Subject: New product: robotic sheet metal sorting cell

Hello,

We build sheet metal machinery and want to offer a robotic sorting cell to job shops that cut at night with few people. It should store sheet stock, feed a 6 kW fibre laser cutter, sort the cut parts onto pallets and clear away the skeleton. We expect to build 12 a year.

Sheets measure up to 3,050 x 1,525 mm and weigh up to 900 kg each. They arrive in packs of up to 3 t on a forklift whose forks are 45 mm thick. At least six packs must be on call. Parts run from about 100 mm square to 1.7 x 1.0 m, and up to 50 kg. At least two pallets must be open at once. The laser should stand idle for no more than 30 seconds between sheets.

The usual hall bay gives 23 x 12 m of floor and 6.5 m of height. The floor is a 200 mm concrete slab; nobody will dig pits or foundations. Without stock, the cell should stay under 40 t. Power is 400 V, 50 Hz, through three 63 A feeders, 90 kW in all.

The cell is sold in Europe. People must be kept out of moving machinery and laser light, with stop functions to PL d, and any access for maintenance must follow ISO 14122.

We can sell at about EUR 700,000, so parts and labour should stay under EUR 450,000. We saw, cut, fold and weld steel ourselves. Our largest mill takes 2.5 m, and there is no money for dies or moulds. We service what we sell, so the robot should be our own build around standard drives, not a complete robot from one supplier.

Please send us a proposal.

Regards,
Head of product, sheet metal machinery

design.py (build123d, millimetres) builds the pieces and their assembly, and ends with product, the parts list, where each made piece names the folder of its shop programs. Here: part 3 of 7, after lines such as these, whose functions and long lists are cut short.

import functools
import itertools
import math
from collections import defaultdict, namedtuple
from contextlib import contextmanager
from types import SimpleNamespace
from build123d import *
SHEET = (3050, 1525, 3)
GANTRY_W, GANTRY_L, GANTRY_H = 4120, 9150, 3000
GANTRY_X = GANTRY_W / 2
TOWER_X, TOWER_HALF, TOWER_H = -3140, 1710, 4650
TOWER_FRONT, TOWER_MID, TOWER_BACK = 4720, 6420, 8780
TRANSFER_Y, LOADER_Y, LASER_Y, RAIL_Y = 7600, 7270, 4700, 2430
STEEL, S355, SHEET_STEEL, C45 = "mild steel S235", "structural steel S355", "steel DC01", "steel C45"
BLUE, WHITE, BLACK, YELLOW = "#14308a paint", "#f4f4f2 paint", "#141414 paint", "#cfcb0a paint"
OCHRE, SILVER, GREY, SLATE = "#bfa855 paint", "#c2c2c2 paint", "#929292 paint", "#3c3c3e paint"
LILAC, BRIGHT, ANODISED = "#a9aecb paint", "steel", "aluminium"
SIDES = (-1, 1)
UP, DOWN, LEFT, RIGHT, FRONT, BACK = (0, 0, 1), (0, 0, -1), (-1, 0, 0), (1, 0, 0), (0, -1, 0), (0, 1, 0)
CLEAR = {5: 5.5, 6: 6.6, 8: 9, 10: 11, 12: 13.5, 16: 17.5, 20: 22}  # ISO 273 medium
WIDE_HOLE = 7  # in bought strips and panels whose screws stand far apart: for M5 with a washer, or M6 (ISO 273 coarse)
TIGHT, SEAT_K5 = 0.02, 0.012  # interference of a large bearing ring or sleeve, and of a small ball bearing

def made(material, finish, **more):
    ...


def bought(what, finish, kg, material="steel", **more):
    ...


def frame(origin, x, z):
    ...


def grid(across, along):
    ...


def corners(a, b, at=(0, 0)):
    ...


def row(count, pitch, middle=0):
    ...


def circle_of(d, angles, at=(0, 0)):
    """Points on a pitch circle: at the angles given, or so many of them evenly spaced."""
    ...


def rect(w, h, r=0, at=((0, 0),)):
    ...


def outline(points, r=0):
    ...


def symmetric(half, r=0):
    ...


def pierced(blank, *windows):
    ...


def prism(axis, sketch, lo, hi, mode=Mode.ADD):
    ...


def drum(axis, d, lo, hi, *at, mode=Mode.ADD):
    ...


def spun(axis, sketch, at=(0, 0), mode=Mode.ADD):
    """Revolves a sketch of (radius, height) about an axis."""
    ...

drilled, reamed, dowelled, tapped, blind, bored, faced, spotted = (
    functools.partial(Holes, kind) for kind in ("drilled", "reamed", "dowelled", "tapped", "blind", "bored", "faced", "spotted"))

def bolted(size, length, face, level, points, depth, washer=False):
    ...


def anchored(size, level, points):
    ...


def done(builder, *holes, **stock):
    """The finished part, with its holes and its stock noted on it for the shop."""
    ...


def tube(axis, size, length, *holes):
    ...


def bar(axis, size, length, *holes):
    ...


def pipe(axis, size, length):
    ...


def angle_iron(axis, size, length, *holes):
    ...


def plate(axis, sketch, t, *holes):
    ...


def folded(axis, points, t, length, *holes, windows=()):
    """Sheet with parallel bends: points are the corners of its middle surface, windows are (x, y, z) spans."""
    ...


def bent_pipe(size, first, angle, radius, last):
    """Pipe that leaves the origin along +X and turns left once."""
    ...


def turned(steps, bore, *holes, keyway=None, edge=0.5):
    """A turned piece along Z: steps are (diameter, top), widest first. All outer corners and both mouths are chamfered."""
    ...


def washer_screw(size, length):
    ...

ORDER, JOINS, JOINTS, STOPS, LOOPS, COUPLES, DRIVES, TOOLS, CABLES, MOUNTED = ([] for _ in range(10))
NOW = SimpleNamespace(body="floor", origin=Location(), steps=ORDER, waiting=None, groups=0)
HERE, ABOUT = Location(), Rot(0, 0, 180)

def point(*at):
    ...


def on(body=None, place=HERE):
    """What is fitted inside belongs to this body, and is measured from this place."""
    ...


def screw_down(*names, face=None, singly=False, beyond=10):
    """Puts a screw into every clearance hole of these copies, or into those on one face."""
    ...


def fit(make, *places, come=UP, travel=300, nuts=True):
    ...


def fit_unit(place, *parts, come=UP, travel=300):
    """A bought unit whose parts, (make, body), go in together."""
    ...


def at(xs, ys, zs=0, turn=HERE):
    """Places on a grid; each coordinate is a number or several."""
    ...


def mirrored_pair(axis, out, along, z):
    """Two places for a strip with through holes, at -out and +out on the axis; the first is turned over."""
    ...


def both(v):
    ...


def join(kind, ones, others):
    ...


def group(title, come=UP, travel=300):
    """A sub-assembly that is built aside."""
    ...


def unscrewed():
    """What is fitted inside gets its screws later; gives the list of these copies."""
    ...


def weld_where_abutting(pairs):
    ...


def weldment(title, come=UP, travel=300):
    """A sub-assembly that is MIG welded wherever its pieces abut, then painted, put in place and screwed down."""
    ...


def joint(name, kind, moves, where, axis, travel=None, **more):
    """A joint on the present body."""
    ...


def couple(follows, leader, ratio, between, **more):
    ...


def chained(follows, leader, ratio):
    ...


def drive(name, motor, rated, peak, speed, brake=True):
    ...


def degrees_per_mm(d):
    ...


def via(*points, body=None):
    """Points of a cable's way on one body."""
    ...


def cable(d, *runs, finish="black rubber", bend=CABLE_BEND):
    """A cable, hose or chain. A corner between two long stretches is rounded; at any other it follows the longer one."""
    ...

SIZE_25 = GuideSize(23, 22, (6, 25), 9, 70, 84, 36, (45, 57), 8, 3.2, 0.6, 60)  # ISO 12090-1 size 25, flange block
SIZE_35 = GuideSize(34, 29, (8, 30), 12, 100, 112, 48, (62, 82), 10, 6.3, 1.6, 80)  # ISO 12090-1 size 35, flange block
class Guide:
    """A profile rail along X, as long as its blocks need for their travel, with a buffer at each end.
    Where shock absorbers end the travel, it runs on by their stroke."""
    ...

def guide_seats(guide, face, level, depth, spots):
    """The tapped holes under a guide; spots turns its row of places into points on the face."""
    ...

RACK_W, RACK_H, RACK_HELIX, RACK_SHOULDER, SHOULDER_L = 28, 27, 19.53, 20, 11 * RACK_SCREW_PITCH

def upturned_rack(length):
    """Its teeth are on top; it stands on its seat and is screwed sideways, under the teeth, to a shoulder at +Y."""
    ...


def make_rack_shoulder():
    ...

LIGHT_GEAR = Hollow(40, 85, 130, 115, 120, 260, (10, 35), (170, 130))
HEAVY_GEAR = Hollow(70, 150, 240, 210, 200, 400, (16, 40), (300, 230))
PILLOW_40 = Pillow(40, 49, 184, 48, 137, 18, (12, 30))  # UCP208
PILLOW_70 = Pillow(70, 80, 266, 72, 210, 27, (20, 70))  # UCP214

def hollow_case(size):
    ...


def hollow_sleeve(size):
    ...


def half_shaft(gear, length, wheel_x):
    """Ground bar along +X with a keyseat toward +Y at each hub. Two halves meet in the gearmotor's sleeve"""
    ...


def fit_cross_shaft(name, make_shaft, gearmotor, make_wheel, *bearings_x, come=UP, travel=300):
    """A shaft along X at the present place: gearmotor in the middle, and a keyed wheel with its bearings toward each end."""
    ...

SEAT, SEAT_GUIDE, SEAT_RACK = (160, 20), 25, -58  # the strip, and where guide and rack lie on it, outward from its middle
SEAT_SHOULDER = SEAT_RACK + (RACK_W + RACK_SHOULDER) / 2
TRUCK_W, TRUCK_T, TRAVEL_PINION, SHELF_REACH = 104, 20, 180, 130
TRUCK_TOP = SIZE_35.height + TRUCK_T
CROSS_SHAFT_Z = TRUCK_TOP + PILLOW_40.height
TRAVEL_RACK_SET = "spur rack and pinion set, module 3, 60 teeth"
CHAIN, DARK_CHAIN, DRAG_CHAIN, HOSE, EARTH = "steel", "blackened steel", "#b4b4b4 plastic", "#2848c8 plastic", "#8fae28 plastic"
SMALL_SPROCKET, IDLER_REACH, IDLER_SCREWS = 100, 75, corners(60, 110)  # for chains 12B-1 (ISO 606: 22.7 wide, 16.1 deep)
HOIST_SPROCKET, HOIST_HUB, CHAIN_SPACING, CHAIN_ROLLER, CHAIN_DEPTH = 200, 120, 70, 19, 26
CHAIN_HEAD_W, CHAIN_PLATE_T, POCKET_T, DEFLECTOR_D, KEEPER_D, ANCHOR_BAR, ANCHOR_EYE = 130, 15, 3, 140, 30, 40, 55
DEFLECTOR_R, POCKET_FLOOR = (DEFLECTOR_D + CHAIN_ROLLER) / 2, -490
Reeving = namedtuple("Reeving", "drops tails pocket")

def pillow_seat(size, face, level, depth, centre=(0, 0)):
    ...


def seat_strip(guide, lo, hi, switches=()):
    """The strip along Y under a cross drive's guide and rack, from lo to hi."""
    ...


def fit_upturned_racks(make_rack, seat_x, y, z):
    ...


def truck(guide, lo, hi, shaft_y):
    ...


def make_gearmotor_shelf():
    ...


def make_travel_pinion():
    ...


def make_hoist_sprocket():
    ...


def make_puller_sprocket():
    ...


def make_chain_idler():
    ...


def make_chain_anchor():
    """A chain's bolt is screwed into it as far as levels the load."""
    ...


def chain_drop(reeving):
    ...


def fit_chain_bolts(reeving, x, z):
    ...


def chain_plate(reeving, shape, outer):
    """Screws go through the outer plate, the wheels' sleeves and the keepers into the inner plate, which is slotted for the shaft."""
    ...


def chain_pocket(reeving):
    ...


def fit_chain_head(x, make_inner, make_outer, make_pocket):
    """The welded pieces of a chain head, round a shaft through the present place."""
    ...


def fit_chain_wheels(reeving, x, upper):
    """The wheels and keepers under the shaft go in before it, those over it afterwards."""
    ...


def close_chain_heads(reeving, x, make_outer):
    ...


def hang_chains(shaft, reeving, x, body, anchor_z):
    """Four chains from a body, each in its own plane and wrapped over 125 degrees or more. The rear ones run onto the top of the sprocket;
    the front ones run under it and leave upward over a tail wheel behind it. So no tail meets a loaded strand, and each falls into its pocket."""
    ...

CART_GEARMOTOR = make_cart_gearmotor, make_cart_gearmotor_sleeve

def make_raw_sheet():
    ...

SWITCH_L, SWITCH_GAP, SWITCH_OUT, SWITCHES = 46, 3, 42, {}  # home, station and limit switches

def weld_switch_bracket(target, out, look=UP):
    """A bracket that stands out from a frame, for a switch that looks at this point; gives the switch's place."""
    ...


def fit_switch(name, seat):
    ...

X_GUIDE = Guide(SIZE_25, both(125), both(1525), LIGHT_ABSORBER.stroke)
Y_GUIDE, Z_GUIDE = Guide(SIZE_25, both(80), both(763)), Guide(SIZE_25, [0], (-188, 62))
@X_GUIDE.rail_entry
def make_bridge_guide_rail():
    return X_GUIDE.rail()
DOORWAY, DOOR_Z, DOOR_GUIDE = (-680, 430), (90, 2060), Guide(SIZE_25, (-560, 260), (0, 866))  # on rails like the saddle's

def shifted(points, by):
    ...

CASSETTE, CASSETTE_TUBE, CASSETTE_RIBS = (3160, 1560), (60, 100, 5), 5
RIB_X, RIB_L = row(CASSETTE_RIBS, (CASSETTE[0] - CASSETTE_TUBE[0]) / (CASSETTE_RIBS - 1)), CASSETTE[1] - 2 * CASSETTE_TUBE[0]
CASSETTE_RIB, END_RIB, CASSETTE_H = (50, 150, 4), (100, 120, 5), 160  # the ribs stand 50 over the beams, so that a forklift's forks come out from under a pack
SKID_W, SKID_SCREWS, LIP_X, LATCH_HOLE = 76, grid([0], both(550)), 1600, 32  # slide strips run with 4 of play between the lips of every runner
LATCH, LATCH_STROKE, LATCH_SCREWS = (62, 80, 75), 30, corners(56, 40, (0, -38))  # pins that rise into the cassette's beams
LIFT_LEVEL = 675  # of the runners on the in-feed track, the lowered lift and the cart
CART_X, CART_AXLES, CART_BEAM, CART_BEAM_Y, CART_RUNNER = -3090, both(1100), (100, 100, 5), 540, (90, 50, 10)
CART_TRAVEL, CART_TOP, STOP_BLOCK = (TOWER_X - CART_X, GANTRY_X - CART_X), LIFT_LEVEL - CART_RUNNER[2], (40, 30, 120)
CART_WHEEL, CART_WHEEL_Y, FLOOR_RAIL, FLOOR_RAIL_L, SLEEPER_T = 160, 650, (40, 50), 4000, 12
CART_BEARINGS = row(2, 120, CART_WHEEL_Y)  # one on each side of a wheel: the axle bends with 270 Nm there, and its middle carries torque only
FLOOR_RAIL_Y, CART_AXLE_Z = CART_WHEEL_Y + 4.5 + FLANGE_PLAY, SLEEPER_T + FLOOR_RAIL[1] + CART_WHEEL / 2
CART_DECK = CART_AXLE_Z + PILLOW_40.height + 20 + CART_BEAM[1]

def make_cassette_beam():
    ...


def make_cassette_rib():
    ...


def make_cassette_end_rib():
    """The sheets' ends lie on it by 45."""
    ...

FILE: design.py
@bought("acetal slide strip 76 x 40, cut to length, with bevelled ends", "#8c8c8c plastic", 6, "POM")
def make_cassette_skid():
    """It lies between the two beams, which take its drag; the screws only keep it up."""
    half, h, inner, outer = RIB_L / 2 - 2, CASSETTE_H - END_RIB[1], -CASSETTE_TUBE[0] / 2, SKID_W - CASSETTE_TUBE[0] / 2
    with BuildPart() as p:
        prism("X", symmetric([(half - 30, 0), (half, 9), (half, h)]), inner, outer)
        prism("Z", outline([(inner, -half), (outer - 15, -half), (outer, 60 - half), (outer, half - 60), (outer - 15, half), (inner, half)]), 0, h, Mode.INTERSECT)
        return done(p, drilled(12, "-Z", 0, SKID_SCREWS, h - 17), drilled(WIDE_HOLE, "-Z", h - 17, SKID_SCREWS, 17, washer_screw(5, 25)))


LATCH_CYLINDER = "stopper air cylinder, bore 32, stroke 30, rod 20 for 8 kN sideways, with 24 V valve and reed switches"


@bought(LATCH_CYLINDER, BLACK, 1, "aluminium")
def make_latch_cylinder():
    """Its top is z = 0; it is screwed to a face at +X."""
    with BuildPart() as p:
        prism("Z", rect(*LATCH[:2], 3), -LATCH[2], 0)
        drum("Z", 20.1, -30, 0, mode=Mode.SUBTRACT)
        drum("Z", 32, -70, LATCH_STROKE - 60, mode=Mode.SUBTRACT)
        return done(p, drilled(14, "-X", -LATCH[0] / 2, LATCH_SCREWS, 15), bolted(8, 55, "-X", 15 - LATCH[0] / 2, LATCH_SCREWS, LATCH[0] - 15),
                    socket=[(x, 0, -38) for x in (-80, -LATCH[0] / 2)])


@bought(LATCH_CYLINDER, BRIGHT, 0.2)
def make_latch_rod():
    with BuildPart() as p:
        spun("Z", lathe_outline([(15.95, -70), (15.95, -60), (10, -60), (10, -3), (7, 0)]))
        return done(p)


def fit_latch(name, place):
    with on(place=place):
        cylinder = fit_unit(HERE, (make_latch_cylinder, None), (make_latch_rod, name), come=LEFT, travel=40)
        joint(name, "slide", name, (0, 0, 0), UP, (0, LATCH_STROKE))
    STOPS.extend({"joint": name, "at": end, "between": cylinder} for end in (0, LATCH_STROKE))
    drive(name, cylinder, 430, 480, 100, brake=False)  # 0.6 MPa


@bought("steel sheet 3050 x 1525 x 3, pickled", "#a8a8a8 paint", 110, prop=True)
def make_stored_sheet():
    with BuildPart() as p:
        prism("Z", rect(*SHEET[:2]), 0, SHEET[2])
        return done(p)


def lipped(size, y):
    """The places of two angles that a cassette slides on at the lowered lift's level."""
    return [Pos(0, y, LIFT_LEVEL - size[2]) * turn * Pos(-LIP_X - size[2], 0, 0) for turn in (HERE, ABOUT)]


def fit_cassette(place, bearers, make_sheet, come, travel):
    with on(place=place), group("loaded cassette", come, travel):
        with weldment("cassette") as parts:
            fit(make_cassette_beam, *at(0, both((CASSETTE[1] - CASSETTE_TUBE[0]) / 2), CASSETTE_H - CASSETTE_RIB[1] + CASSETTE_TUBE[1] / 2))
            fit(make_cassette_rib, *at(RIB_X[1:-1], 0, CASSETTE_H - CASSETTE_RIB[1] / 2))
            fit(make_cassette_end_rib, *[turn * Pos((CASSETTE[0] - END_RIB[0]) / 2, 0, CASSETTE_H - END_RIB[1] / 2) for turn in (ABOUT, HERE)])
        skids = fit(make_cassette_skid, *[turn * Pos(RIB_X[-1], 0, 0) for turn in (ABOUT, HERE)], come=DOWN, travel=40)
        join("rests", fit(make_sheet, Pos(0, 0, CASSETTE_H)), parts[2:])
    for skid, bearer in zip(skids, bearers):
        join("rests", [skid], [bearer])


@made(STEEL, SILVER)
def make_floor_rail():
    return bar("X", FLOOR_RAIL, FLOOR_RAIL_L)

@made(STEEL, SILVER)
def make_sleeper():
    return plate("Z", rect(100, 1500), SLEEPER_T, anchored(16, SLEEPER_T, grid([0], both(718))))


@made(STEEL, SLATE)
def make_stop_block():
    """Stops the cart's wheel or a shock absorber. Under a stile it carries the shelves' weight into the column, so that the screws only hold the stile against the face."""
    return bar("Z", STOP_BLOCK[:2], STOP_BLOCK[2])


@made(SHEET_STEEL, SILVER)
def make_cart_chain_tray():
    return folded("X", [(-70, 40), (-70, 1), (70, 1), (70, 40)], 2, 1995)


@made(STEEL, SILVER)
def make_cart_beam():
    return tube("X", CART_BEAM, CASSETTE[0])


@made(STEEL, SILVER)
def make_cart_bulkhead():
    h = CART_TOP - CART_DECK
    return plate("X", pierced(symmetric([(CART_BEAM_Y + 50, 0), (CASSETTE[1] / 2 - 20, h)]), rect(420, h - 160, 30, grid(both(280), [h / 2]))), 10)


@made(STEEL, WHITE)
def make_cart_post():
    return tube("Z", (60, 60, 3), CART_TOP - CART_DECK - 62)


@made(STEEL, WHITE)
def make_cart_stringer():
    return tube("X", (60, 60, 3), RIB_X[1] - RIB_X[0] - 10)


@made(STEEL, SILVER)
def make_cart_runner():
    return angle_iron("Y", CART_RUNNER, CASSETTE[1] - 40)


@made(STEEL, SILVER)
def make_bearing_pad():
    shape = pierced(rect(245, 320, at=[(82.5, 0)]), rect(64, 176, 5, [(CART_WHEEL_Y - CART_BEAM_Y, 0)]))
    return plate("Z", shape, 20, *[pillow_seat(PILLOW_40, "-Z", 0, 20, (y - CART_BEAM_Y, 0)) for y in CART_BEARINGS])


@made(STEEL, BLACK)
def make_cart_motor_bearer():
    return plate("Z", rect(2 * CART_BEAM_Y - CART_BEAM[0], 190), 20, tapped(10, "-Z", 0, corners(*LIGHT_GEAR.holes), 20))


@made(C45, "blackened steel")
def make_cart_wheel():
    return turned([(CART_WHEEL + 30, 12), (CART_WHEEL, 55)], LIGHT_GEAR.shaft - TIGHT, keyway=(12, 23.3))


@made(C45, SLATE)
def make_cart_axle():
    return half_shaft(LIGHT_GEAR, CART_BEARINGS[1] + 30, CART_WHEEL_Y)


@bought("rigid keyed shaft coupling 40", BRIGHT, 2)
def make_axle_coupling():
    return hollow_sleeve(LIGHT_GEAR)


def build_transfer():
    middle, rail_top, across = CART_X + sum(CART_TRAVEL) / 2, SLEEPER_T + FLOOR_RAIL[1], Rot(0, 0, 90)
    with on("floor", Pos(0, TRANSFER_Y, 0)):
        with weldment("transfer track"):
            fit(make_sleeper, *at(row(9, 980, middle), 0))
            for x in row(2, FLOOR_RAIL_L, middle):
                rails = fit(make_floor_rail, *at(x, both(FLOOR_RAIL_Y), rail_top - FLOOR_RAIL[1] / 2))
            fit(make_cart_chain_tray, *at(row(3, 2000, middle), both(300), SLEEPER_T))
            stops = fit(make_stop_block, *at(row(2, CART_TRAVEL[1] - CART_TRAVEL[0] + 2 * CART_AXLES[1] + CART_WHEEL + STOP_BLOCK[0], middle), both(FLOOR_RAIL_Y), rail_top))
            seats = [weld_switch_bracket((CART_X + end + axle, -FLOOR_RAIL_Y - FLOOR_RAIL[0] / 2 - SWITCH_OUT, CART_AXLE_Z + 1 - PILLOW_40.height), FRONT)
                     for end, axle in zip(CART_TRAVEL, CART_AXLES)]
        for name, seat in zip(("cart in tower", "cart at loader"), seats):
            fit_switch(name, seat)
        joint("transfer", "slide", "transfer cart", (CART_X, 0, CART_AXLE_Z), RIGHT, CART_TRAVEL, lifts_off=True)
        with on("transfer cart", Pos(CART_X, 0, 0)):
            bay = RIB_X[1] - RIB_X[0]
            with group("transfer cart"):
                with weldment("cart frame"):
                    fit(make_cart_beam, *at(0, both(CART_BEAM_Y), CART_DECK - CART_BEAM[1] / 2))
                    fit(make_cart_motor_bearer, Pos(CART_AXLES[0], 0, CART_AXLE_Z + LIGHT_GEAR.height) * across)
                    for side in SIDES:
                        fit(make_bearing_pad, *at(CART_AXLES, side * CART_BEAM_Y, CART_AXLE_Z + PILLOW_40.height, Rot(0, 0, 90 * side)), come=DOWN)
                    fit(make_cart_bulkhead, *at(RIB_X, 0, CART_DECK))
                    fit(make_cart_post, *at([x + s for x in row(CASSETTE_RIBS - 1, bay) for s in both(bay / 6)], both(CART_BEAM_Y), CART_DECK))
                    fit(make_cart_stringer, *at(row(CASSETTE_RIBS - 1, bay), both(CART_BEAM_Y), CART_TOP - 32))
                    runners = fit(make_cart_runner, *lipped(CART_RUNNER, 0))
                for k, name, middle_part in ((0, "driven axle", CART_GEARMOTOR), (-1, "idle axle", (make_axle_coupling,))):
                    with on(place=frame((CART_AXLES[k], 0, CART_AXLE_Z), BACK, DOWN)):
                        motor, wheels = fit_cross_shaft(name, make_cart_axle, middle_part, make_cart_wheel, *CART_BEARINGS)
                    COUPLES.append({"follows": name, "drive": "transfer", "between": [wheels[0], "Floor rail-1"], "friction": True})
                    STOPS.append({"joint": "transfer", "at": CART_TRAVEL[k], "between": [wheels[k], stops[k]]})
                    if k == 0:
                        drive("transfer", motor, 3000, 5000, 147)  # limited by the wheels' grip
            fit_cassette(Pos(0, 0, LIFT_LEVEL), runners, make_raw_sheet, UP, 200)


# ======================================================================================================================
# Storage tower
# ======================================================================================================================

COLUMN, FOOT_T, TOWER_FOOT, FLANGE, FLANGE_T = (200, 200, 8), 20, 380, (210, 290), 20
COLUMN_HALF, COLUMN_TOP, TOWER_WALL = COLUMN[0] / 2, TOWER_H - FLANGE_T, 12
TOWER_CLEAR, TOWER_TIE, FLANGE_BOLTS = 2 * TOWER_HALF - COLUMN[0], (120, 160, 6), corners(170, 245)
BAY_Y, BAY_HALF = (TOWER_FRONT + TOWER_MID) / 2, (TOWER_MID - TOWER_FRONT - COLUMN[1]) / 2
RACK_Y, RACK_HALF = (TOWER_MID + TOWER_BACK) / 2, (TOWER_BACK - TOWER_MID - COLUMN[1]) / 2
SHELVES, SHELF_Y, RUNNER, RUNNER_NOSE = [1550 + 340 * k + 70 * (k > 5) for k in range(8)], 7140, (100, 100, 10), 170
STILE_T, SIDE_RAIL, SIDE_RAILS, SCREEN_H = 12, (200, 120, 6), (1440, 2965), 1405
STILE_Z = SIDE_RAILS[0] - SIDE_RAIL[1] / 2
STILE_BOLTS, SCREEN_X, SCREEN_SCREWS = (1700, 2750, 3250, 4250), 60, both(550)
SCREEN_Z = [z + (SIDE_RAIL[1] + SCREEN_H) / 2 for z in SIDE_RAILS]
SCREEN_W = RACK_HALF - STILE_T - SIDE_RAIL[1] / 2
LIFT_Z, LIFT_SHIM, DEFLECTOR_Z, DEFLECTOR_PAD, DEFLECTOR_SCREWS, CHAIN_PIN_Z = 500, 3, 4480, 15, corners(80, 140), 840
LIFT_GUIDE, LIFT_SWITCH_X = Guide(SIZE_35, [0], (0, SHELVES[-1] - LIFT_LEVEL + 25)), 72
HEAD_Z = TOWER_H + FLANGE_T
HEAD_TOP, HEAD_SIDE_X, LIFT_SHAFT_Z = HEAD_Z + COLUMN[1], 1480, HEAD_Z - 20 - PILLOW_70.height
LIFT_REEVING = Reeving(grid(both(550), [DEFLECTOR_Z - LIFT_SHAFT_Z]), circle_of(410, (65, 240)), [(-410, -205), (-330, POCKET_FLOOR), (330, POCKET_FLOOR), (410, -205)])
DECK_T, REAR_DECK, REAR_DECK_Y = 4, (1640, 880), 7470
COLUMN_PAD, COLUMN_PAD_Z, DECK_STEP, DECK_STEP_AT, DECK_TREAD = (12, 90, 280), 2880, (235, 400), (-1330, 6810), (250, 430)
LIFT_BEAM, LIFT_BEAM_Y, LIFT_RUNNER, LIFT_RUNNER_X, LIFT_RUNNER_L, LIFT_RUNNER_Y = (120, 200, 8), 600, (100, 250, 8), LIP_X - 50, 1780, -145
LIFT_BEAM_TOP = LIFT_LEVEL - LIFT_RUNNER[1]
# The puller moves a cassette in two strokes: by its rear beam, which the in-feed cart brings within reach, then by its front beam.
# Each dog rides on two blocks. An attachment link of the endless chain drives it by a lug that stays 55 short of both sprockets.
PULLER_GUIDE, DOG_T, PULLER_LUG = Guide(SIZE_25, (-105, -15), (-700, 820)), 12, (-75, -14)
PULLER_Y = LIFT_RUNNER_Y + PULLER_GUIDE.blocks[1]
DOG_REACH = TRANSFER_Y - (CASSETTE[1] - CASSETTE_TUBE[0]) / 2 - BAY_Y - PULLER_Y - PULLER_GUIDE.travel[1] + 10
PULLER_Z, PULLER_SHAFT, PULLER_IDLER_Y = 620, (645, LIFT_BEAM_TOP + 20 + LIGHT_GEAR.height), -845
PULLER_FACE = LIFT_RUNNER_X - LIFT_RUNNER[0] / 2
PULLER_CHAIN_X, DOG_FACE = PULLER_FACE - IDLER_REACH, PULLER_FACE - SIZE_25.height - DOG_T
LATCH_X = DOG_FACE - LATCH[0] / 2
PULLER_TIE, PULLER_TIE_AT = (50, 30, 3), (PULLER_Y + DOG_REACH - 80, PULLER_Z + 20)
LIFT_LIP, PULLER_LANE, PULLER_CARRIER = (6, 100), 1250, 30  # the latches' drag chain runs on a third lip, laid flat on the lift's beams


def tower_column(*holes):
    return tube("Z", (*COLUMN[:2], TOWER_WALL), COLUMN_TOP - FOOT_T, *holes)


def stile_holes(face):
    return tapped(12, face, int(face[0] + "1") * COLUMN_HALF, [(0, z - FOOT_T) for z in STILE_BOLTS], TOWER_WALL)


@made(STEEL, BLUE)
def make_lift_column():
    """The front pair stands turned about."""
    face = ("-Y", -COLUMN_HALF)
    switches = [(-LIFT_SWITCH_X, LIFT_Z - FOOT_T + z) for z in LIFT_GUIDE.travel]
    return tower_column(*guide_seats(LIFT_GUIDE, *face, TOWER_WALL, lambda zs: [(0, LIFT_Z - FOOT_T + z) for z in zs]),
                        tapped(12, *face, shifted(DEFLECTOR_SCREWS, (0, DEFLECTOR_Z - FOOT_T)) + switches, TOWER_WALL), stile_holes("+Y"))


@made(STEEL, BLUE)
def make_back_column():
    return tower_column(stile_holes("-Y"))


@made(STEEL, BLUE)
def make_column_foot():
    return plate("Z", rect(TOWER_FOOT, TOWER_FOOT, 15), FOOT_T, anchored(20, FOOT_T, corners(300, 300)), drilled(30, "+Z", FOOT_T, [(0, 0)], FOOT_T))


@made(STEEL, BLUE)
def make_foot_gusset():
    return plate("Y", outline([(COLUMN_HALF, 0), (180, 0), (180, 20), (COLUMN_HALF + 20, 190), (COLUMN_HALF, 190)]), 12)


@made(STEEL, SILVER)
def make_column_flange():
    """Where nothing stands on it, its threads take the eyes that the column is lifted by."""
    return plate("Z", rect(*FLANGE, 10), FLANGE_T, tapped(16, "+Z", FLANGE_T, FLANGE_BOLTS, FLANGE_T))


@made(STEEL, SILVER)
def make_column_pad():
    return bar("Z", COLUMN_PAD[:2], COLUMN_PAD[2])


@made(STEEL, BLUE)
def make_head_flange():
    return plate("Z", rect(*FLANGE, 10), FLANGE_T, bolted(16, 40, "+Z", FLANGE_T, FLANGE_BOLTS, FLANGE_T, washer=True), drilled(20, "+Z", FLANGE_T, [(0, 0)], FLANGE_T))


@made(STEEL, BLUE)
def make_tower_beam():
    return tube("X", COLUMN, TOWER_CLEAR)


@made(STEEL, BLUE)
def make_tower_tie():
    return tube("X", TOWER_TIE, TOWER_CLEAR)


@made(STEEL, BLUE)
def make_shelf_tie():
    """Flat enough to lie between a full cassette and the puller on the level above."""
    return tube("X", (120, 60, 5), TOWER_CLEAR)


@made(STEEL, BLUE)
def make_side_stile():
    return bar("Z", (COLUMN[0], STILE_T), COLUMN_TOP - STILE_Z, bolted(12, 30, "+Y", STILE_T / 2, [(0, z - STILE_Z) for z in STILE_BOLTS], STILE_T),
               tapped(6, "+Y", STILE_T / 2, grid(both(SCREEN_X), [z + s - STILE_Z for z in SCREEN_Z for s in SCREEN_SCREWS]), STILE_T))


@made(STEEL, BLUE)
def make_side_rail():
    return tube("Y", SIDE_RAIL, 2 * (RACK_HALF - STILE_T))


@made(STEEL, BLUE)
def make_side_top_beam():
    return tube("Y", COLUMN, 2 * (RACK_HALF - STILE_T))


@made(STEEL, BLUE)
def make_side_post():
    spots = [(-SCREEN_X, SCREEN_H / 2 + s) for s in SCREEN_SCREWS]
    return tube("Z", SIDE_RAIL, SCREEN_H, *[tapped(6, face, side * SIDE_RAIL[1] / 2, spots, SIDE_RAIL[2]) for face, side in (("-Y", -1), ("+Y", 1))])


@made(STEEL, GREY)
def make_shelf_runner():
    return angle_iron("Y", RUNNER, 2 * RACK_HALF + RUNNER_NOSE)


@bought("framed expanded metal screen 1008 x 1405", "#2e2e2e paint", 14)
def make_side_screen():
    return mesh_panel(SCREEN_W, SCREEN_H, SCREEN_SCREWS, 6, 9, 14, 58)


@made(STEEL, BLUE)
def make_head_beam():
    return tube("X", COLUMN, 2 * TOWER_HALF + COLUMN[0])


@made(STEEL, BLUE)
def make_beam_cap():
    return plate("X", rect(196, 196, 12), 4, drilled(8, "+X", 2, [(0, -70)], 4))


@made(STEEL, BLUE)
def make_head_joist():
    """Its holes take the tips of a pillow block's screws."""
    return tube("Y", (160, 200, 8), 2 * BAY_HALF, drilled(CLEAR[20], "-Z", -100, grid([0], both(PILLOW_70.holes / 2)), 8))


@made(C45, SLATE)
def make_lift_shaft():
    return half_shaft(HEAVY_GEAR, TOWER_HALF + HOIST_HUB / 2, TOWER_HALF)


LIFT_GEARMOTOR = "brake motor 400 V 7.5 kW, 1450 rpm, with absolute encoder, on a hollow gearbox 115:1"


@bought(LIFT_GEARMOTOR, SLATE, 190)
def make_lift_gearmotor():
    return hollow_case(HEAVY_GEAR)


@bought(LIFT_GEARMOTOR, BRIGHT, 6)
def make_lift_gearmotor_sleeve():
    return hollow_sleeve(HEAVY_GEAR)


@LIFT_GUIDE.rail_entry
def make_lift_guide_rail():
    return LIFT_GUIDE.rail()


@made(STEEL, BLACK)
def make_lift_cheek():
    half = BAY_HALF - TRUCK_TOP - LIFT_SHIM
    shape = symmetric([(200, 210), (420, 100), (half, 100), (half, 900), (half - 200, 900), (half - 260, 760), (180, 620)])
    return plate("X", pierced(shape, rect(ANCHOR_BAR + 0.4, ANCHOR_BAR + 0.4, at=grid(both(chain_drop(LIFT_REEVING)), [CHAIN_PIN_Z - 0.2]))), 20)


@bought("laminated steel shim 3 mm for a guide block of size 35, peeled to fit", BRIGHT, 0.18)
def make_lift_shim():
    return plate("Z", rect(80, SIZE_35.block_w), LIFT_SHIM, drilled(CLEAR[10], "+Z", LIFT_SHIM, LIFT_GUIDE.block_holes(0), LIFT_SHIM))


def lift_chain_shape():
    # the chain heads hang between the columns, not inside the head beams
    edge, level = BAY_HALF - DEFLECTOR_PAD, DEFLECTOR_Z - LIFT_SHAFT_Z
    return symmetric([(340, POCKET_FLOOR - 10), (430, level - 90), (edge, level - 90), (edge, level + 90), (330, level + 90), (130, 230)])


@made(STEEL, GREY)
def make_inner_lift_plate():
    return chain_plate(LIFT_REEVING, lift_chain_shape(), False)


@made(STEEL, GREY)
def make_outer_lift_plate():
    return chain_plate(LIFT_REEVING, lift_chain_shape(), True)


@made(SHEET_STEEL, GREY)
def make_lift_chain_pocket():
    return chain_pocket(LIFT_REEVING)


@made(STEEL, GREY)
def make_deflector_pad():
    return plate("Y", rect(176, 200, 10), DEFLECTOR_PAD, bolted(12, 30, "+Y", DEFLECTOR_PAD / 2, DEFLECTOR_SCREWS, DEFLECTOR_PAD))


@made(STEEL, BLACK)
def make_lift_shoe():
    return plate("Z", rect(800, 170, 10), TRUCK_T, bolted(10, 35, "+Z", TRUCK_T, LIFT_GUIDE.block_holes(0), TRUCK_T))


@made(STEEL, BLUE)
def make_lift_beam():
    return tube("X", LIFT_BEAM, 2 * TOWER_HALF - 20)


def puller_holes(face):
    level, z, wall = int(face[0] + "1") * LIFT_RUNNER[0] / 2, LIFT_LEVEL - LIFT_RUNNER[1] / 2, LIFT_RUNNER[2]
    return (*guide_seats(PULLER_GUIDE, face, level, wall, lambda ys: grid(ys, [PULLER_Z - z])),
            tapped(8, face, level, shifted(IDLER_SCREWS, (PULLER_IDLER_Y, PULLER_SHAFT[1] - z)), wall))


@made(STEEL, BLACK)
def make_lift_runner():
    """Tapped on both sides, it serves on the left and on the right."""
    return tube("Y", LIFT_RUNNER, LIFT_RUNNER_L, *puller_holes("+X"), *puller_holes("-X"))


@made(STEEL, BLACK)
def make_lift_lip():
    return bar("Y", LIFT_LIP, 2 * BAY_HALF - 100)


@made(STEEL, BLACK)
def make_puller_bearing_stool():
    h = PULLER_SHAFT[1] - PILLOW_40.height - LIFT_BEAM_TOP
    return bar("Y", (50, h), 190, pillow_seat(PILLOW_40, "+Z", h / 2, h))


@made(C45, SLATE)
def make_puller_shaft():
    return half_shaft(LIGHT_GEAR, PULLER_CHAIN_X + 30, PULLER_CHAIN_X)


@PULLER_GUIDE.rail_entry
def make_puller_guide_rail():
    return PULLER_GUIDE.rail()


@made(S355, BLACK)
def make_puller_dog():
    nose, top = DOG_REACH + LATCH[1] / 2, LIFT_LEVEL - PULLER_Z
    screws = shifted(PULLER_GUIDE.block_holes(0), (-PULLER_GUIDE.blocks[1], 0))
    shape = outline([(-132, -42), (45, -42), (90, top - LATCH[2]), (nose, top - LATCH[2]), (nose, top - 5), (-132, top - 5)])
    return plate("X", shape, DOG_T, *[bolted(8, 30, face, side * DOG_T / 2, screws, DOG_T) for face, side in (("+X", 1), ("-X", -1))],
                 tapped(8, "+X", DOG_T / 2, shifted(LATCH_SCREWS, (DOG_REACH, top)), DOG_T))


@made(S355, BLACK)
def make_puller_lug():
    return bar("Y", (2 * (DOG_FACE - PULLER_CHAIN_X), 12), 60, tapped(6, "+Z", 6, grid([0], both(19)), 12))


@made(STEEL, BLACK)
def make_puller_tie():
    return tube("X", PULLER_TIE, 2 * DOG_FACE)


HANDRAIL, RAIL_POST, RAILING_H, RAILING_L, TOE_BOARD, CORNER_R = (26.9, 2), (40, 40, 3), 990, 1140, (200, 3), 150
HANDRAIL_Z, HANDRAIL_OUT = (470, 720, 970), (RAIL_POST[0] + HANDRAIL[0]) / 2
LEFT_CORNER, RIGHT_CORNER, CORNER_POST = (1750, 600), (1470, 1170), 290
LADDER_X, LADDER_Y, LADDER_W, LADDER_H, LADDER_STILE = -2110, 7160, 620, 5620, (60, 10)
HOOP, HOOP_R, CAGE_X, HOOPS = (20, 2), 330, -290, (2200, 2900, 3600, 4300, 4950)
EXIT_POST_X = -LADDER_X - TOWER_HALF
TOP_HOOP_LEG = EXIT_POST_X - RAIL_POST[0] / 2 - CAGE_X  # its ends butt on the posts
STAY, STAY_L = (10, 60), -LADDER_X - TOWER_HALF - COLUMN_HALF - LADDER_STILE[0] / 2
STEP_RUNGS = (80, 160, 240)  # they bridge the way from the top rung to the deck, with gaps under 75 (ISO 14122-4)


@made(STEEL, SILVER)
def make_rear_deck_plate():
    return plate("Z", rect(REAR_DECK[0] - 6, REAR_DECK[1] - 6), DECK_T)


@made(STEEL, SILVER)
def make_front_deck_plate():
    return plate("Z", symmetric([(1200, -BAY_HALF - 30), (1200, BAY_HALF + 30), (220, BAY_HALF + 30), (220, BAY_HALF - 150)]), DECK_T)


@made(STEEL, WHITE)
def make_deck_strip():
    return plate("Z", rect(170, 2 * BAY_HALF + 60), DECK_T)


@made(STEEL, BLUE)
def make_deck_hatch():
    return plate("Z", rect(430, 175), DECK_T)


@made(STEEL, SILVER)
def make_deck_tread():
    return plate("Z", rect(*DECK_TREAD, 10), 8)


@made(STEEL, SILVER)
def make_deck_step():
    """Leads from the rear deck over the head beam."""
    h = HEAD_TOP - COLUMN_TOP - DECK_T / 2
    return folded("X", [(0, 0), (0, h), (-DECK_STEP[1], h)], DECK_T, DECK_STEP[0])


@made(STEEL, OCHRE)
def make_railing_post():
    return tube("Z", RAIL_POST, RAILING_H)


@made(STEEL, OCHRE)
def make_handrail():
    return pipe("X", HANDRAIL, RAILING_L)


@bought("ribbed end plug for pipe 26.9 x 2", "#bfa855 plastic", 0.005, "PA6")
def make_handrail_plug():
    with BuildPart() as p:
        spun("Z", lathe_outline([(HANDRAIL[0] / 2 - HANDRAIL[1] + 0.04, z) for z in (-12, 0)] + [(HANDRAIL[0] / 2, 0), (HANDRAIL[0] / 2 - 3, 4)]))
        return done(p)


def plug_handrails(ends):
    """Each end is (the rails, a place at their foot with Z pointing out of them)."""
    for rails, place in ends:
        with on(place=NOW.origin.inverse() * place):
            for cap, rail in zip(fit(make_handrail_plug, *at(HANDRAIL_Z, 0), travel=15), rails):
                join("press", [cap], [rail])


def corner_rail(legs):
    return bent_pipe(HANDRAIL, legs[0] - CORNER_R + 50, 90, CORNER_R, legs[1] - CORNER_R + 50)


@made(STEEL, OCHRE)
def make_left_corner_rail():
    return corner_rail(LEFT_CORNER)


@made(STEEL, OCHRE)
def make_right_corner_rail():
    return corner_rail(RIGHT_CORNER)


@made(SHEET_STEEL, OCHRE)
def make_toe_board():
    return plate("Y", rect(RAILING_L, TOE_BOARD[0], at=[(0, TOE_BOARD[0] / 2)]), TOE_BOARD[1])


def corner_board(legs):
    out = -(RAIL_POST[0] + TOE_BOARD[1]) / 2
    return folded("Z", [(-legs[0] - 20, out), (-out, out), (-out, legs[1] + 20)], TOE_BOARD[1], TOE_BOARD[0])


@made(SHEET_STEEL, OCHRE)
def make_left_corner_board():
    return corner_board(LEFT_CORNER)


@made(SHEET_STEEL, OCHRE)
def make_right_corner_board():
    return corner_board(RIGHT_CORNER)


@made(STEEL, OCHRE)
def make_ladder_stile():
    return bar("Z", LADDER_STILE, LADDER_H)


@made(STEEL, OCHRE)
def make_ladder_rung():
    return pipe("Y", HANDRAIL, LADDER_W)


@made(STEEL, OCHRE)
def make_cage_hoop():
    return bent_pipe(HOOP, 30 - CAGE_X, 180, HOOP_R, 30 - CAGE_X)


@made(STEEL, OCHRE)
def make_top_hoop():
    return bent_pipe(HOOP, TOP_HOOP_LEG, 180, HOOP_R, TOP_HOOP_LEG)


@made(STEEL, OCHRE)
def make_cage_strap():
    return bar("Z", (5, 40), LADDER_H - HOOPS[0] + 20)


@made(STEEL, OCHRE)
def make_ladder_stay():
    return bar("X", STAY, STAY_L)


def fit_portal(y, make_column, beam_z, *ties, ledge=0):
    with on(place=Pos(0, y, 0)), weldment("portal frame", come=FRONT, travel=200):
        fit(make_column_foot, *at(both(TOWER_HALF), 0))
        fit(make_column, *at(both(TOWER_HALF), 0, FOOT_T, HERE if ledge else ABOUT))
        fit(make_foot_gusset, *at(both(TOWER_HALF), 0, FOOT_T), *at(both(TOWER_HALF), 0, FOOT_T, ABOUT))
        fit(make_column_flange, *at(both(TOWER_HALF), 0, COLUMN_TOP))
        fit(make_tower_beam, Pos(0, 0, beam_z), come=FRONT)
        if make_column is make_lift_column:
            fit(make_column_pad, Pos(TOWER_HALF + COLUMN_HALF + COLUMN_PAD[0] / 2, 0, COLUMN_PAD_Z), come=RIGHT)
        for make_tie, z in ties:
            fit(make_tie, Pos(0, 0, z), come=FRONT)
        if ledge:
            high, deep, long = STOP_BLOCK
            fit(make_stop_block, *at(row(2, 2 * TOWER_HALF, -long / 2), ledge * (COLUMN_HALF + deep / 2), STILE_Z - high / 2, Rot(0, 90, 0)), come=(0, ledge, 0))


def build_shelves():
    top_z = COLUMN_TOP - COLUMN_HALF
    fit_portal(TOWER_BACK, make_back_column, top_z, *grid([make_tower_tie], SIDE_RAILS), ledge=-1)
    runners, frames = [], []
    for side, turn in zip(SIDES, (HERE, ABOUT)):
        with on(place=Pos(0, RACK_Y, 0) * turn * Pos(-TOWER_HALF, 0, 0)):
            with unscrewed() as welded, weldment("side frame", come=(0, side, 0)):
                fit(make_side_stile, Pos(0, STILE_T / 2 - RACK_HALF, STILE_Z))
                fit(make_side_rail, *at(0, 0, SIDE_RAILS), come=LEFT)
                fit(make_side_top_beam, Pos(0, 0, top_z) * turn, come=LEFT)
                fit(make_side_stile, Pos(0, RACK_HALF - STILE_T / 2, STILE_Z) * ABOUT, come=BACK)
                fit(make_side_post, *at(0, 0, [z - SCREEN_H / 2 for z in SCREEN_Z]), come=LEFT)
                runners.append(fit(make_shelf_runner, *at(COLUMN_HALF, side * RUNNER_NOSE / 2, [z - RUNNER[2] for z in SHELVES]), come=RIGHT))
            frames += welded
    fit_portal(TOWER_MID, make_lift_column, top_z, (make_tower_tie, 500), (make_shelf_tie, SHELVES[6] - 115), ledge=1)
    screw_down(*frames)
    for turn in (HERE, ABOUT):
        with on(place=Pos(0, RACK_Y, 0) * turn):
            fit(make_side_screen, *at(-TOWER_HALF - SCREEN_X, both((SCREEN_W + SIDE_RAIL[1]) / 2), SCREEN_Z, Rot(0, 0, -90)), come=LEFT, travel=100)
    for z, pair in list(zip(SHELVES, zip(*runners)))[1:]:  # the lowest shelf's cassette is on the transfer cart
        fit_cassette(Pos(0, SHELF_Y, z), pair, make_raw_sheet if z == SHELVES[2] else make_stored_sheet, FRONT, 1700)


def build_lift():
    joint("lift", "slide", "lift", (0, 0, LIFT_Z), UP, LIFT_GUIDE.travel)
    faces = [frame((x, side * BAY_HALF, LIFT_Z), UP, (0, -side, 0)) for x, side in grid(both(TOWER_HALF), SIDES)]
    for face in faces:
        LIFT_GUIDE.lay(make_lift_guide_rail, face, "lift", "lift")
    for name, z in zip(("lift down", "lift up"), LIFT_GUIDE.travel):
        fit_switch(name, frame((TOWER_HALF + LIFT_SWITCH_X, -BAY_HALF, LIFT_Z + z), UP, BACK))
    with on("lift"):
        beam_z, bearing_x = LIFT_BEAM_TOP - LIFT_BEAM[1] / 2, PULLER_CHAIN_X - 70
        with unscrewed() as table, weldment("lift table", travel=TOWER_H):
            fit(make_lift_cheek, *at(both(TOWER_HALF), 0))
            fit(make_chain_anchor, *at(both(TOWER_HALF), both(chain_drop(LIFT_REEVING)), CHAIN_PIN_Z), come=RIGHT, travel=100)
            fit(make_lift_beam, *at(0, both(LIFT_BEAM_Y), beam_z))
            fit(make_lift_shoe, *[face * Pos(0, 0, SIZE_35.height + LIFT_SHIM) for face in faces])
            fit(make_lift_runner, *at(both(LIFT_RUNNER_X), LIFT_RUNNER_Y, LIFT_LEVEL - LIFT_RUNNER[1] / 2))
            fit(make_lift_lip, *at(both(LIP_X + 3), 0, LIFT_LEVEL - 10))
            fit(make_lift_lip, Pos(PULLER_LANE, 0, LIFT_BEAM_TOP + LIFT_LIP[0] / 2) * Rot(0, 90, 0))
            seat = weld_switch_bracket((PULLER_FACE - SWITCH_OUT, PULLER_Y, PULLER_Z - 42), LEFT)
            fit(make_cart_motor_bearer, Pos(0, PULLER_SHAFT[0], LIFT_BEAM_TOP))
            fit(make_puller_bearing_stool, *at(both(bearing_x), PULLER_SHAFT[0], (LIFT_BEAM_TOP + PULLER_SHAFT[1] - PILLOW_40.height) / 2))
        fit(make_lift_shim, *[face * Pos(0, 0, SIZE_35.height) for face in faces])
        screw_down(*table, beyond=300)
        fit_chain_bolts(LIFT_REEVING, TOWER_HALF, CHAIN_PIN_Z + ANCHOR_BAR / 2)
        fit_switch("puller home", seat)
        start, idler, r = PULLER_Y, LIFT_RUNNER_Y + PULLER_IDLER_Y, SMALL_SPROCKET / 2 + 6
        joint("puller", "slide", "puller", (0, start, PULLER_Z), BACK, PULLER_GUIDE.travel)
        for side in SIDES:
            inward = (-side, 0, 0)
            PULLER_GUIDE.lay(make_puller_guide_rail, frame((side * PULLER_FACE, LIFT_RUNNER_Y, PULLER_Z), BACK, inward), "puller", "puller", end=-1)
            fit(make_chain_idler, frame((side * PULLER_FACE, idler, PULLER_SHAFT[1]), BACK, inward), come=inward, travel=40)
            with on(place=Pos(side * PULLER_CHAIN_X, 0, PULLER_SHAFT[1])):
                loop = circle_of(2 * r, (90, 45, 0, -45, -90), (PULLER_SHAFT[0], 0)) + circle_of(2 * r, (270, 225, 180, 135, 90), (idler, 0))
                for strand in (loop[1::-1], loop[3:]):
                    cable(12, via((0, *loop[2]), body="puller shaft"), via(*[(0, *p) for p in strand]), via((0, start + PULLER_LUG[0], r + 8), body="puller"), finish=DARK_CHAIN)
        with on(place=Pos(0, *PULLER_SHAFT) * ABOUT):
            motor, _ = fit_cross_shaft("puller shaft", make_puller_shaft, CART_GEARMOTOR, make_puller_sprocket, bearing_x)
        with on("puller"), unscrewed(), group("puller"):
            dogs = fit(make_puller_dog, *at(both(DOG_FACE + DOG_T / 2), start, PULLER_Z))
            join("weld", fit(make_puller_tie, Pos(0, *PULLER_TIE_AT)), dogs)
            for lug, dog in zip(fit(make_puller_lug, *at(both(PULLER_CHAIN_X), start + PULLER_LUG[0], PULLER_Z + PULLER_LUG[1])), dogs):
                join("weld", [lug], [dog])
        for dog, face in zip(dogs, ("+X", "-X")):
            screw_down(dog, face=face)
        with on("puller"):
            for name, x, turn in (("left latch", -LATCH_X, ABOUT), ("right latch", LATCH_X, HERE)):
                fit_latch(name, Pos(x, start + DOG_REACH, LIFT_LEVEL) * turn)
    chained("puller shaft", "puller", degrees_per_mm(SMALL_SPROCKET))
    TOOLS.append({"on": "Lift runner-1", "at": point(0, 0, LIFT_LEVEL), "payload_kg": 3200})  # a cassette with 3 t of sheet
    drive("puller", motor, 14000, 25000, 92)  # 10 Nm x 80 x 0.9 on a radius of 50; a full cassette drags with 6300 N
    with on(place=Pos(0, 0, LIFT_SHAFT_Z)):
        for side in SIDES:
            with unscrewed(), weldment("chain head", come=(side, 0, 0)):
                fit_chain_head(side * TOWER_HALF, make_inner_lift_plate, make_outer_lift_plate, make_lift_chain_pocket)
                pads = fit(make_deflector_pad, *[Pos(side * TOWER_HALF, 0, DEFLECTOR_Z - LIFT_SHAFT_Z) * turn * Pos(0, DEFLECTOR_PAD / 2 - BAY_HALF, 0) for turn in (HERE, ABOUT)])
            screw_down(*pads)
        fit_chain_wheels(LIFT_REEVING, TOWER_HALF, upper=False)


def fit_railing(place, posts=2):
    with on(place=place):
        fit(make_railing_post, *at(row(posts, (RAILING_L - RAIL_POST[0]) / (posts - 1)), 0))
        rails = fit(make_handrail, *at(0, -HANDRAIL_OUT, HANDRAIL_Z), come=FRONT, travel=50)
        fit(make_toe_board, Pos(0, -(RAIL_POST[0] + TOE_BOARD[1]) / 2, 10), come=FRONT, travel=50)
        return [(rails, NOW.origin * frame((side * RAILING_L / 2, -HANDRAIL_OUT, 0), UP, (side, 0, 0))) for side in SIDES]


def fit_corner_railing(place, legs, make_rail, make_board):
    with on(place=place):
        spots = [[CORNER_POST + (leg - CORNER_POST) * k / (leg // 550) for k in range(leg // 550 + 1)] for leg in legs]
        fit(make_railing_post, *at([-x for x in spots[0]], 0), *at(0, spots[1]))
        start, end = (HANDRAIL_OUT - 50 - legs[0], -HANDRAIL_OUT), (HANDRAIL_OUT, legs[1] + 50 - HANDRAIL_OUT)
        rails = fit(make_rail, *at(*start, HANDRAIL_Z), come=(1, -1, 0), travel=50)
        fit(make_board, Pos(0, 0, 12), come=(1, -1, 0), travel=50)
        return [(rails, NOW.origin * frame((*p, 0), UP, out)) for p, out in ((start, LEFT), (end, BACK))]

def build_decks():
    with on(place=Pos(0, BAY_Y, 0)):
        beam_y, beam_z = BAY_HALF + COLUMN_HALF, HEAD_Z + COLUMN_HALF
        with unscrewed() as head, group("lift head"):
            with weldment("head frame"):
                fit(make_head_flange, *at(both(TOWER_HALF), both(beam_y), TOWER_H))
                fit(make_head_beam, *at(0, both(beam_y), beam_z))
                fit(make_beam_cap, *at(both(TOWER_HALF + COLUMN_HALF + 2), both(beam_y), beam_z))
                fit(make_head_joist, *at((*both(270), *both(1220), *both(HEAD_SIDE_X)), 0, beam_z))
                fit(make_hoist_motor_bearer, Pos(0, 0, LIFT_SHAFT_Z + HEAVY_GEAR.height))
                fit(make_hoist_bearing_bearer, *at(both(HEAD_SIDE_X), 0, HEAD_Z - 20), come=DOWN)
                fit(make_front_deck_plate, Pos(0, 0, HEAD_TOP))
                fit(make_deck_hatch, Pos(0, BAY_HALF - 58, HEAD_TOP))
                fit(make_deck_tread, Pos(0, DECK_TREAD[1] / 2 - beam_y, HEAD_TOP + DECK_T))
                fit(make_deck_strip, *at(both(1340), 0, HEAD_TOP))
                ends = fit_railing(Pos(-910, -beam_y, HEAD_TOP)) + fit_railing(Pos(820, -beam_y, HEAD_TOP), 3)
                for side in SIDES:
                    ends += fit_railing(Pos(side * HEAD_SIDE_X, 290, HEAD_TOP) * Rot(0, 0, 90 * side))
            plug_handrails(ends)
            with on(place=Pos(0, 0, LIFT_SHAFT_Z) * Rot(180, 0, 0)):
                motor, _ = fit_cross_shaft("lift shaft", make_lift_shaft, (make_lift_gearmotor, make_lift_gearmotor_sleeve), make_hoist_sprocket, HEAD_SIDE_X)
        screw_down(*head)
        with on(place=Pos(0, 0, LIFT_SHAFT_Z)):
            close_chain_heads(LIFT_REEVING, TOWER_HALF, make_outer_lift_plate)
            hang_chains("lift shaft", LIFT_REEVING, TOWER_HALF, "lift", CHAIN_PIN_Z + ANCHOR_BAR / 2 - LIFT_SHAFT_Z)
        chained("lift shaft", "lift", degrees_per_mm(HOIST_SPROCKET))
        drive("lift", motor, 51000, 90000, 132)  # 49 Nm x 115 x 0.9 on a radius of 100
    with on(place=Pos(0, REAR_DECK_Y, COLUMN_TOP)), weldment("rear deck") as deck:
        x, y = REAR_DECK[0] + 30, REAR_DECK[1] + 25
        fit(make_tower_tie, *at(0, (50 - REAR_DECK[1], 0, y - 15), -TOWER_TIE[1] / 2))
        fit(make_rear_deck_plate, *at(both(REAR_DECK[0] / 2), both(REAR_DECK[1] / 2)))
        fit(make_deck_step, Pos(DECK_STEP_AT[0], DECK_STEP_AT[1] - REAR_DECK_Y, DECK_T))
        ends = fit_corner_railing(Pos(-x, y, 0) * ABOUT, LEFT_CORNER, make_left_corner_rail, make_left_corner_board)
        ends += fit_corner_railing(Pos(x, y, 0) * Rot(0, 0, 90), RIGHT_CORNER, make_right_corner_rail, make_right_corner_board)
    weld_where_abutting(grid(deck, ("Side top beam-1", "Side top beam-2")))  # joists, plates and side posts, on site; the rear posts stand on a joist
    plug_handrails(ends)


def build_ladder():
    stiles = both((LADDER_W + LADDER_STILE[1]) / 2)
    with on("floor", Pos(TOWER_X + LADDER_X, LADDER_Y, 0)):
        with weldment("ladder", come=LEFT):
            fit(make_fence_foot, *at(0, stiles, turn=Rot(0, 0, 90)))
            fit(make_ladder_stile, *at(0, stiles, FENCE_FOOT[2]))
            fit(make_ladder_rung, *at(0, 0, [COLUMN_TOP - 290 * k for k in range(16)]), come=LEFT)
            fit(make_cage_hoop, *at(30, HOOP_R, HOOPS, ABOUT), come=LEFT)
            fit(make_top_hoop, Pos(CAGE_X + TOP_HOOP_LEG, HOOP_R, LADDER_H - 10) * ABOUT)
            fit(make_cage_strap, *[Pos(CAGE_X, 0, HOOPS[0] - 20) * Rot(0, 0, a) * Pos(HOOP_R + HOOP[0] / 2 + 2.5, 0, 0) for a in (110, 180, 250)])
            middle = (LADDER_STILE[0] + STAY_L) / 2
            stays = [fit(make_ladder_stay, *at(middle, stiles, z), come=RIGHT) for z in (SIDE_RAILS[1], COLUMN_TOP - STAY[1] / 2)]
            fit(make_ladder_rung, *at(STEP_RUNGS, 0, COLUMN_TOP - 18), travel=100)
            stays[1] += fit(make_railing_post, *at(EXIT_POST_X, both(HOOP_R), COLUMN_TOP), come=RIGHT)
    for pair, beam in zip(stays, ("Side rail-2", "Side top beam-1")):
        join("weld", pair, [beam])  # on site, and touched up with paint


def build_tower():
    with on("floor", Pos(TOWER_X, 0, 0)):
        build_shelves()
        fit_portal(TOWER_FRONT, make_lift_column, 320)
        with on(place=Pos(0, BAY_Y, 0)):
            build_lift()
        build_decks()


# ======================================================================================================================
# In-feed track: a cassette slides on its two beams, pushed in by the cart's dog and drawn out by its latch
# ======================================================================================================================

INFEED_X, INFEED_SPAN, INFEED_LEGS, INFEED_BEAM, INFEED_LEG = 1560, (2760, 4520), (2820, 4340), (100, 120, 6), (120, 120, 6)
INFEED_CART_Y, INFEED_SEAT_Z, INFEED_CROSS = 4220, 380, (160, 120, 6)
INFEED_SEAT_X, INFEED_SEAT_SPAN = INFEED_X - (INFEED_LEG[0] + SEAT[0]) / 2, (INFEED_SPAN[0] - 25, INFEED_SPAN[1])
INFEED_GUIDE, INFEED_SHAFT_Y = Guide(SIZE_35, both(135), (-1250, 0)), INFEED_CROSS[0] / 2 + SHELF_REACH  # drawn out, a cassette stands clear of the lift
INFEED_RACK_L, INFEED_RACK_Y, INFEED_SWITCH_Y, WEAR_STRIP = SHOULDER_L, INFEED_SHAFT_Y + INFEED_GUIDE.travel[0] / 2, 270, (80, 40, 10)
INFEED_BEAM_Z = LIFT_LEVEL - 10 - INFEED_BEAM[1] / 2
INFEED_LATCH_Z = 98  # over the cart's beam: under a full cassette, which sags by 15


@made(STEEL, BLUE)
def make_infeed_beam():
    return tube("Y", INFEED_BEAM, INFEED_SPAN[1] - INFEED_SPAN[0])


@made(STEEL, BLACK)
def make_infeed_wear_strip():
    return angle_iron("Y", WEAR_STRIP, INFEED_SPAN[1] - INFEED_SPAN[0])


@made(STEEL, BLUE)
def make_infeed_leg():
    return tube("Z", INFEED_LEG, INFEED_BEAM_Z - INFEED_BEAM[1] / 2 - 12)


@made(STEEL, BLUE)
def make_infeed_foot():
    return plate("Z", rect(300, 300, 15), 12, anchored(16, 12, grid([110], both(110))), drilled(20, "+Z", 12, [(0, 0)], 12))


@made(STEEL, BLUE)
def make_infeed_tie():
    return tube("X", (100, 100, 5), 2 * INFEED_X - INFEED_BEAM[0])


@made(STEEL, SILVER)
def make_infeed_guide_horn():
    return plate("X", outline([(-60, -220), (60, -220), (60, 60), (20, 160), (-20, 160), (-60, 60)]), 12)


@made(STEEL, BLUE)
def make_infeed_seat():
    return seat_strip(INFEED_GUIDE, *[y - INFEED_CART_Y for y in INFEED_SEAT_SPAN], [INFEED_SWITCH_Y])


@INFEED_GUIDE.rail_entry
def make_infeed_guide_rail():
    return INFEED_GUIDE.rail()


@bought(TRAVEL_RACK_SET, "blackened steel", 7.8)
def make_infeed_rack():
    return upturned_rack(INFEED_RACK_L)


@made(STEEL, BLUE)
def make_infeed_truck():
    return truck(INFEED_GUIDE, -190, INFEED_SHAFT_Y + 95, INFEED_SHAFT_Y)


@made(STEEL, BLUE)
def make_infeed_cart_beam():
    return tube("X", INFEED_CROSS, 2 * (INFEED_SEAT_X + SEAT_GUIDE + 40))


@made(S355, WHITE)
def make_infeed_dog():
    return folded("X", [(-45, 140), (-45, 4), (45, 4)], 8, 560, tapped(8, "+Y", -41, shifted(LATCH_SCREWS, (0, INFEED_LATCH_Z)), 8))


@made(C45, SLATE)
def make_infeed_shaft():
    return half_shaft(LIGHT_GEAR, INFEED_SEAT_X + SEAT_GUIDE + 30, INFEED_SEAT_X + SEAT_RACK)


def fit_cross_drive(slide, name, make_shaft, gearmotor, seat_x, racks, sense):
    motor, pinions = fit_cross_shaft(name, make_shaft, gearmotor, make_travel_pinion, seat_x + SEAT_GUIDE)
    couple(name, slide, -sense * degrees_per_mm(TRAVEL_PINION), [pinions[0], racks[::sense][0]], unit=True)
    return motor


def build_infeed():
    middle = sum(INFEED_SPAN) / 2
    with on("floor", Pos(TOWER_X, 0, 0)):
        with weldment("in-feed track"):
            fit(make_infeed_foot, *at(-INFEED_X, INFEED_LEGS, turn=ABOUT), *at(INFEED_X, INFEED_LEGS))
            fit(make_infeed_leg, *at(both(INFEED_X), INFEED_LEGS, 12))
            for turn in both(90):
                fit(make_foot_gusset, *at(both(INFEED_X), INFEED_LEGS, 12, Rot(0, 0, turn) * Pos(INFEED_LEG[1] / 2 - COLUMN_HALF, 0, 0)))
            fit(make_infeed_seat, *mirrored_pair("X", INFEED_SEAT_X, sum(INFEED_SEAT_SPAN) / 2, INFEED_SEAT_Z - SEAT[1] / 2))
            fit(make_rack_shoulder, *at(both(INFEED_SEAT_X + SEAT_SHOULDER), INFEED_CART_Y + INFEED_RACK_Y, INFEED_SEAT_Z + RACK_SHOULDER / 2))
            fit(make_infeed_beam, *at(both(INFEED_X), middle, INFEED_BEAM_Z))
            fit(make_infeed_tie, Pos(0, INFEED_LEGS[0], INFEED_BEAM_Z))
            fit(make_infeed_wear_strip, *lipped(WEAR_STRIP, middle))
            fit(make_infeed_guide_horn, *at(both(INFEED_X + INFEED_BEAM[0] / 2 + 6), middle + 100, INFEED_BEAM_Z))
        with on(place=Pos(0, INFEED_CART_Y, INFEED_SEAT_Z)):
            joint("in-feed", "slide", "in-feed cart", (0, 0, 0), BACK, INFEED_GUIDE.travel)
            for x in both(INFEED_SEAT_X + SEAT_GUIDE):
                INFEED_GUIDE.lay(make_infeed_guide_rail, frame((x, 0, 0), BACK, UP), "in-feed", "in-feed cart", end=-1)
            racks = fit_upturned_racks(make_infeed_rack, INFEED_SEAT_X, INFEED_RACK_Y, 0)
            fit_switch("in-feed home", Pos(INFEED_SEAT_X + SEAT_GUIDE, INFEED_SWITCH_Y, 0) * Rot(0, 0, -90))
            with on("in-feed cart"):
                with weldment("in-feed cart"):
                    fit(make_infeed_truck, *at(both(INFEED_SEAT_X + SEAT_GUIDE), 0, SIZE_35.height))
                    fit(make_infeed_cart_beam, Pos(0, 0, TRUCK_TOP + INFEED_CROSS[1] / 2))
                    fit(make_infeed_dog, Pos(0, 0, TRUCK_TOP + INFEED_CROSS[1]))
                    fit(make_gearmotor_shelf, Pos(0, INFEED_CROSS[0] / 2, CROSS_SHAFT_Z - LIGHT_GEAR.height), come=BACK)
                with on(place=Pos(0, INFEED_SHAFT_Y, CROSS_SHAFT_Z)):
                    motor = fit_cross_drive("in-feed", "in-feed shaft", make_infeed_shaft, CART_GEARMOTOR, INFEED_SEAT_X, racks, 1)
                fit_latch("in-feed latch", Pos(0, LATCH[0] / 2 - 41, TRUCK_TOP + INFEED_CROSS[1] + INFEED_LATCH_Z) * Rot(0, 0, -90))
    drive("in-feed", motor, 8000, 14000, 165)  # 10 Nm x 80 x 0.9 on a radius of 90


# ======================================================================================================================
# Gantry
# ======================================================================================================================

MIDDLE_COLUMNS = (5650, 6250)  # left and right
RUNWAY, RUNWAY_IN, RUNWAY_TOP, RUNWAY_OVER = (150, 200, 8), 230, 3180, 150
RUNWAY_X, RUNWAY_L = GANTRY_X - RUNWAY_IN, GANTRY_L / 2 + RUNWAY_OVER  # each runway is two lengths, butt welded
RUNWAY_Y = row(2, RUNWAY_L, GANTRY_L / 2)
CORBEL_TOP = RUNWAY_TOP - SEAT[1] - RUNWAY[1] - 20
CORBEL_BOLTS = grid((RUNWAY_IN - 97, RUNWAY_IN + 110), both(60))
ARCH, ARCH_Z, ARCH_KNEE = (120, 120, 6), 3420, 130
TRAVEL_GUIDE = Guide(SIZE_35, both(340), (-6280, 450))
LOADER_BEAM, LOADER_BEAM_Y, LOADER_END = (150, 200, 6), 495, RUNWAY_X + SEAT_GUIDE + 30
TRAVEL_SHAFT_Y = -LOADER_BEAM_Y - LOADER_BEAM[0] / 2 - SHELF_REACH
TRAVEL_RACK_L, TRAVEL_RACK_Y = 5 * SHOULDER_L, TRAVEL_SHAFT_Y + sum(TRAVEL_GUIDE.travel) / 2
TRAY_X, TRAY_Z, TRAY_L, TRAVEL_BEND, TRAVEL_CARRIER = RUNWAY_X + 145, 3252, 2940, 125, 44


@made(STEEL, BLUE)
def make_gantry_column():
    return tube("Z", COLUMN, GANTRY_H - FOOT_T - FLANGE_T)


@made(STEEL, BLUE)
def make_gantry_foot():
    return plate("Z", rect(750, 320, 15, [(125, 0)]), FOOT_T, anchored(20, FOOT_T, corners(650, 240, (125, 0))), drilled(30, "+Z", FOOT_T, [(0, 0), (200, 0)], FOOT_T))
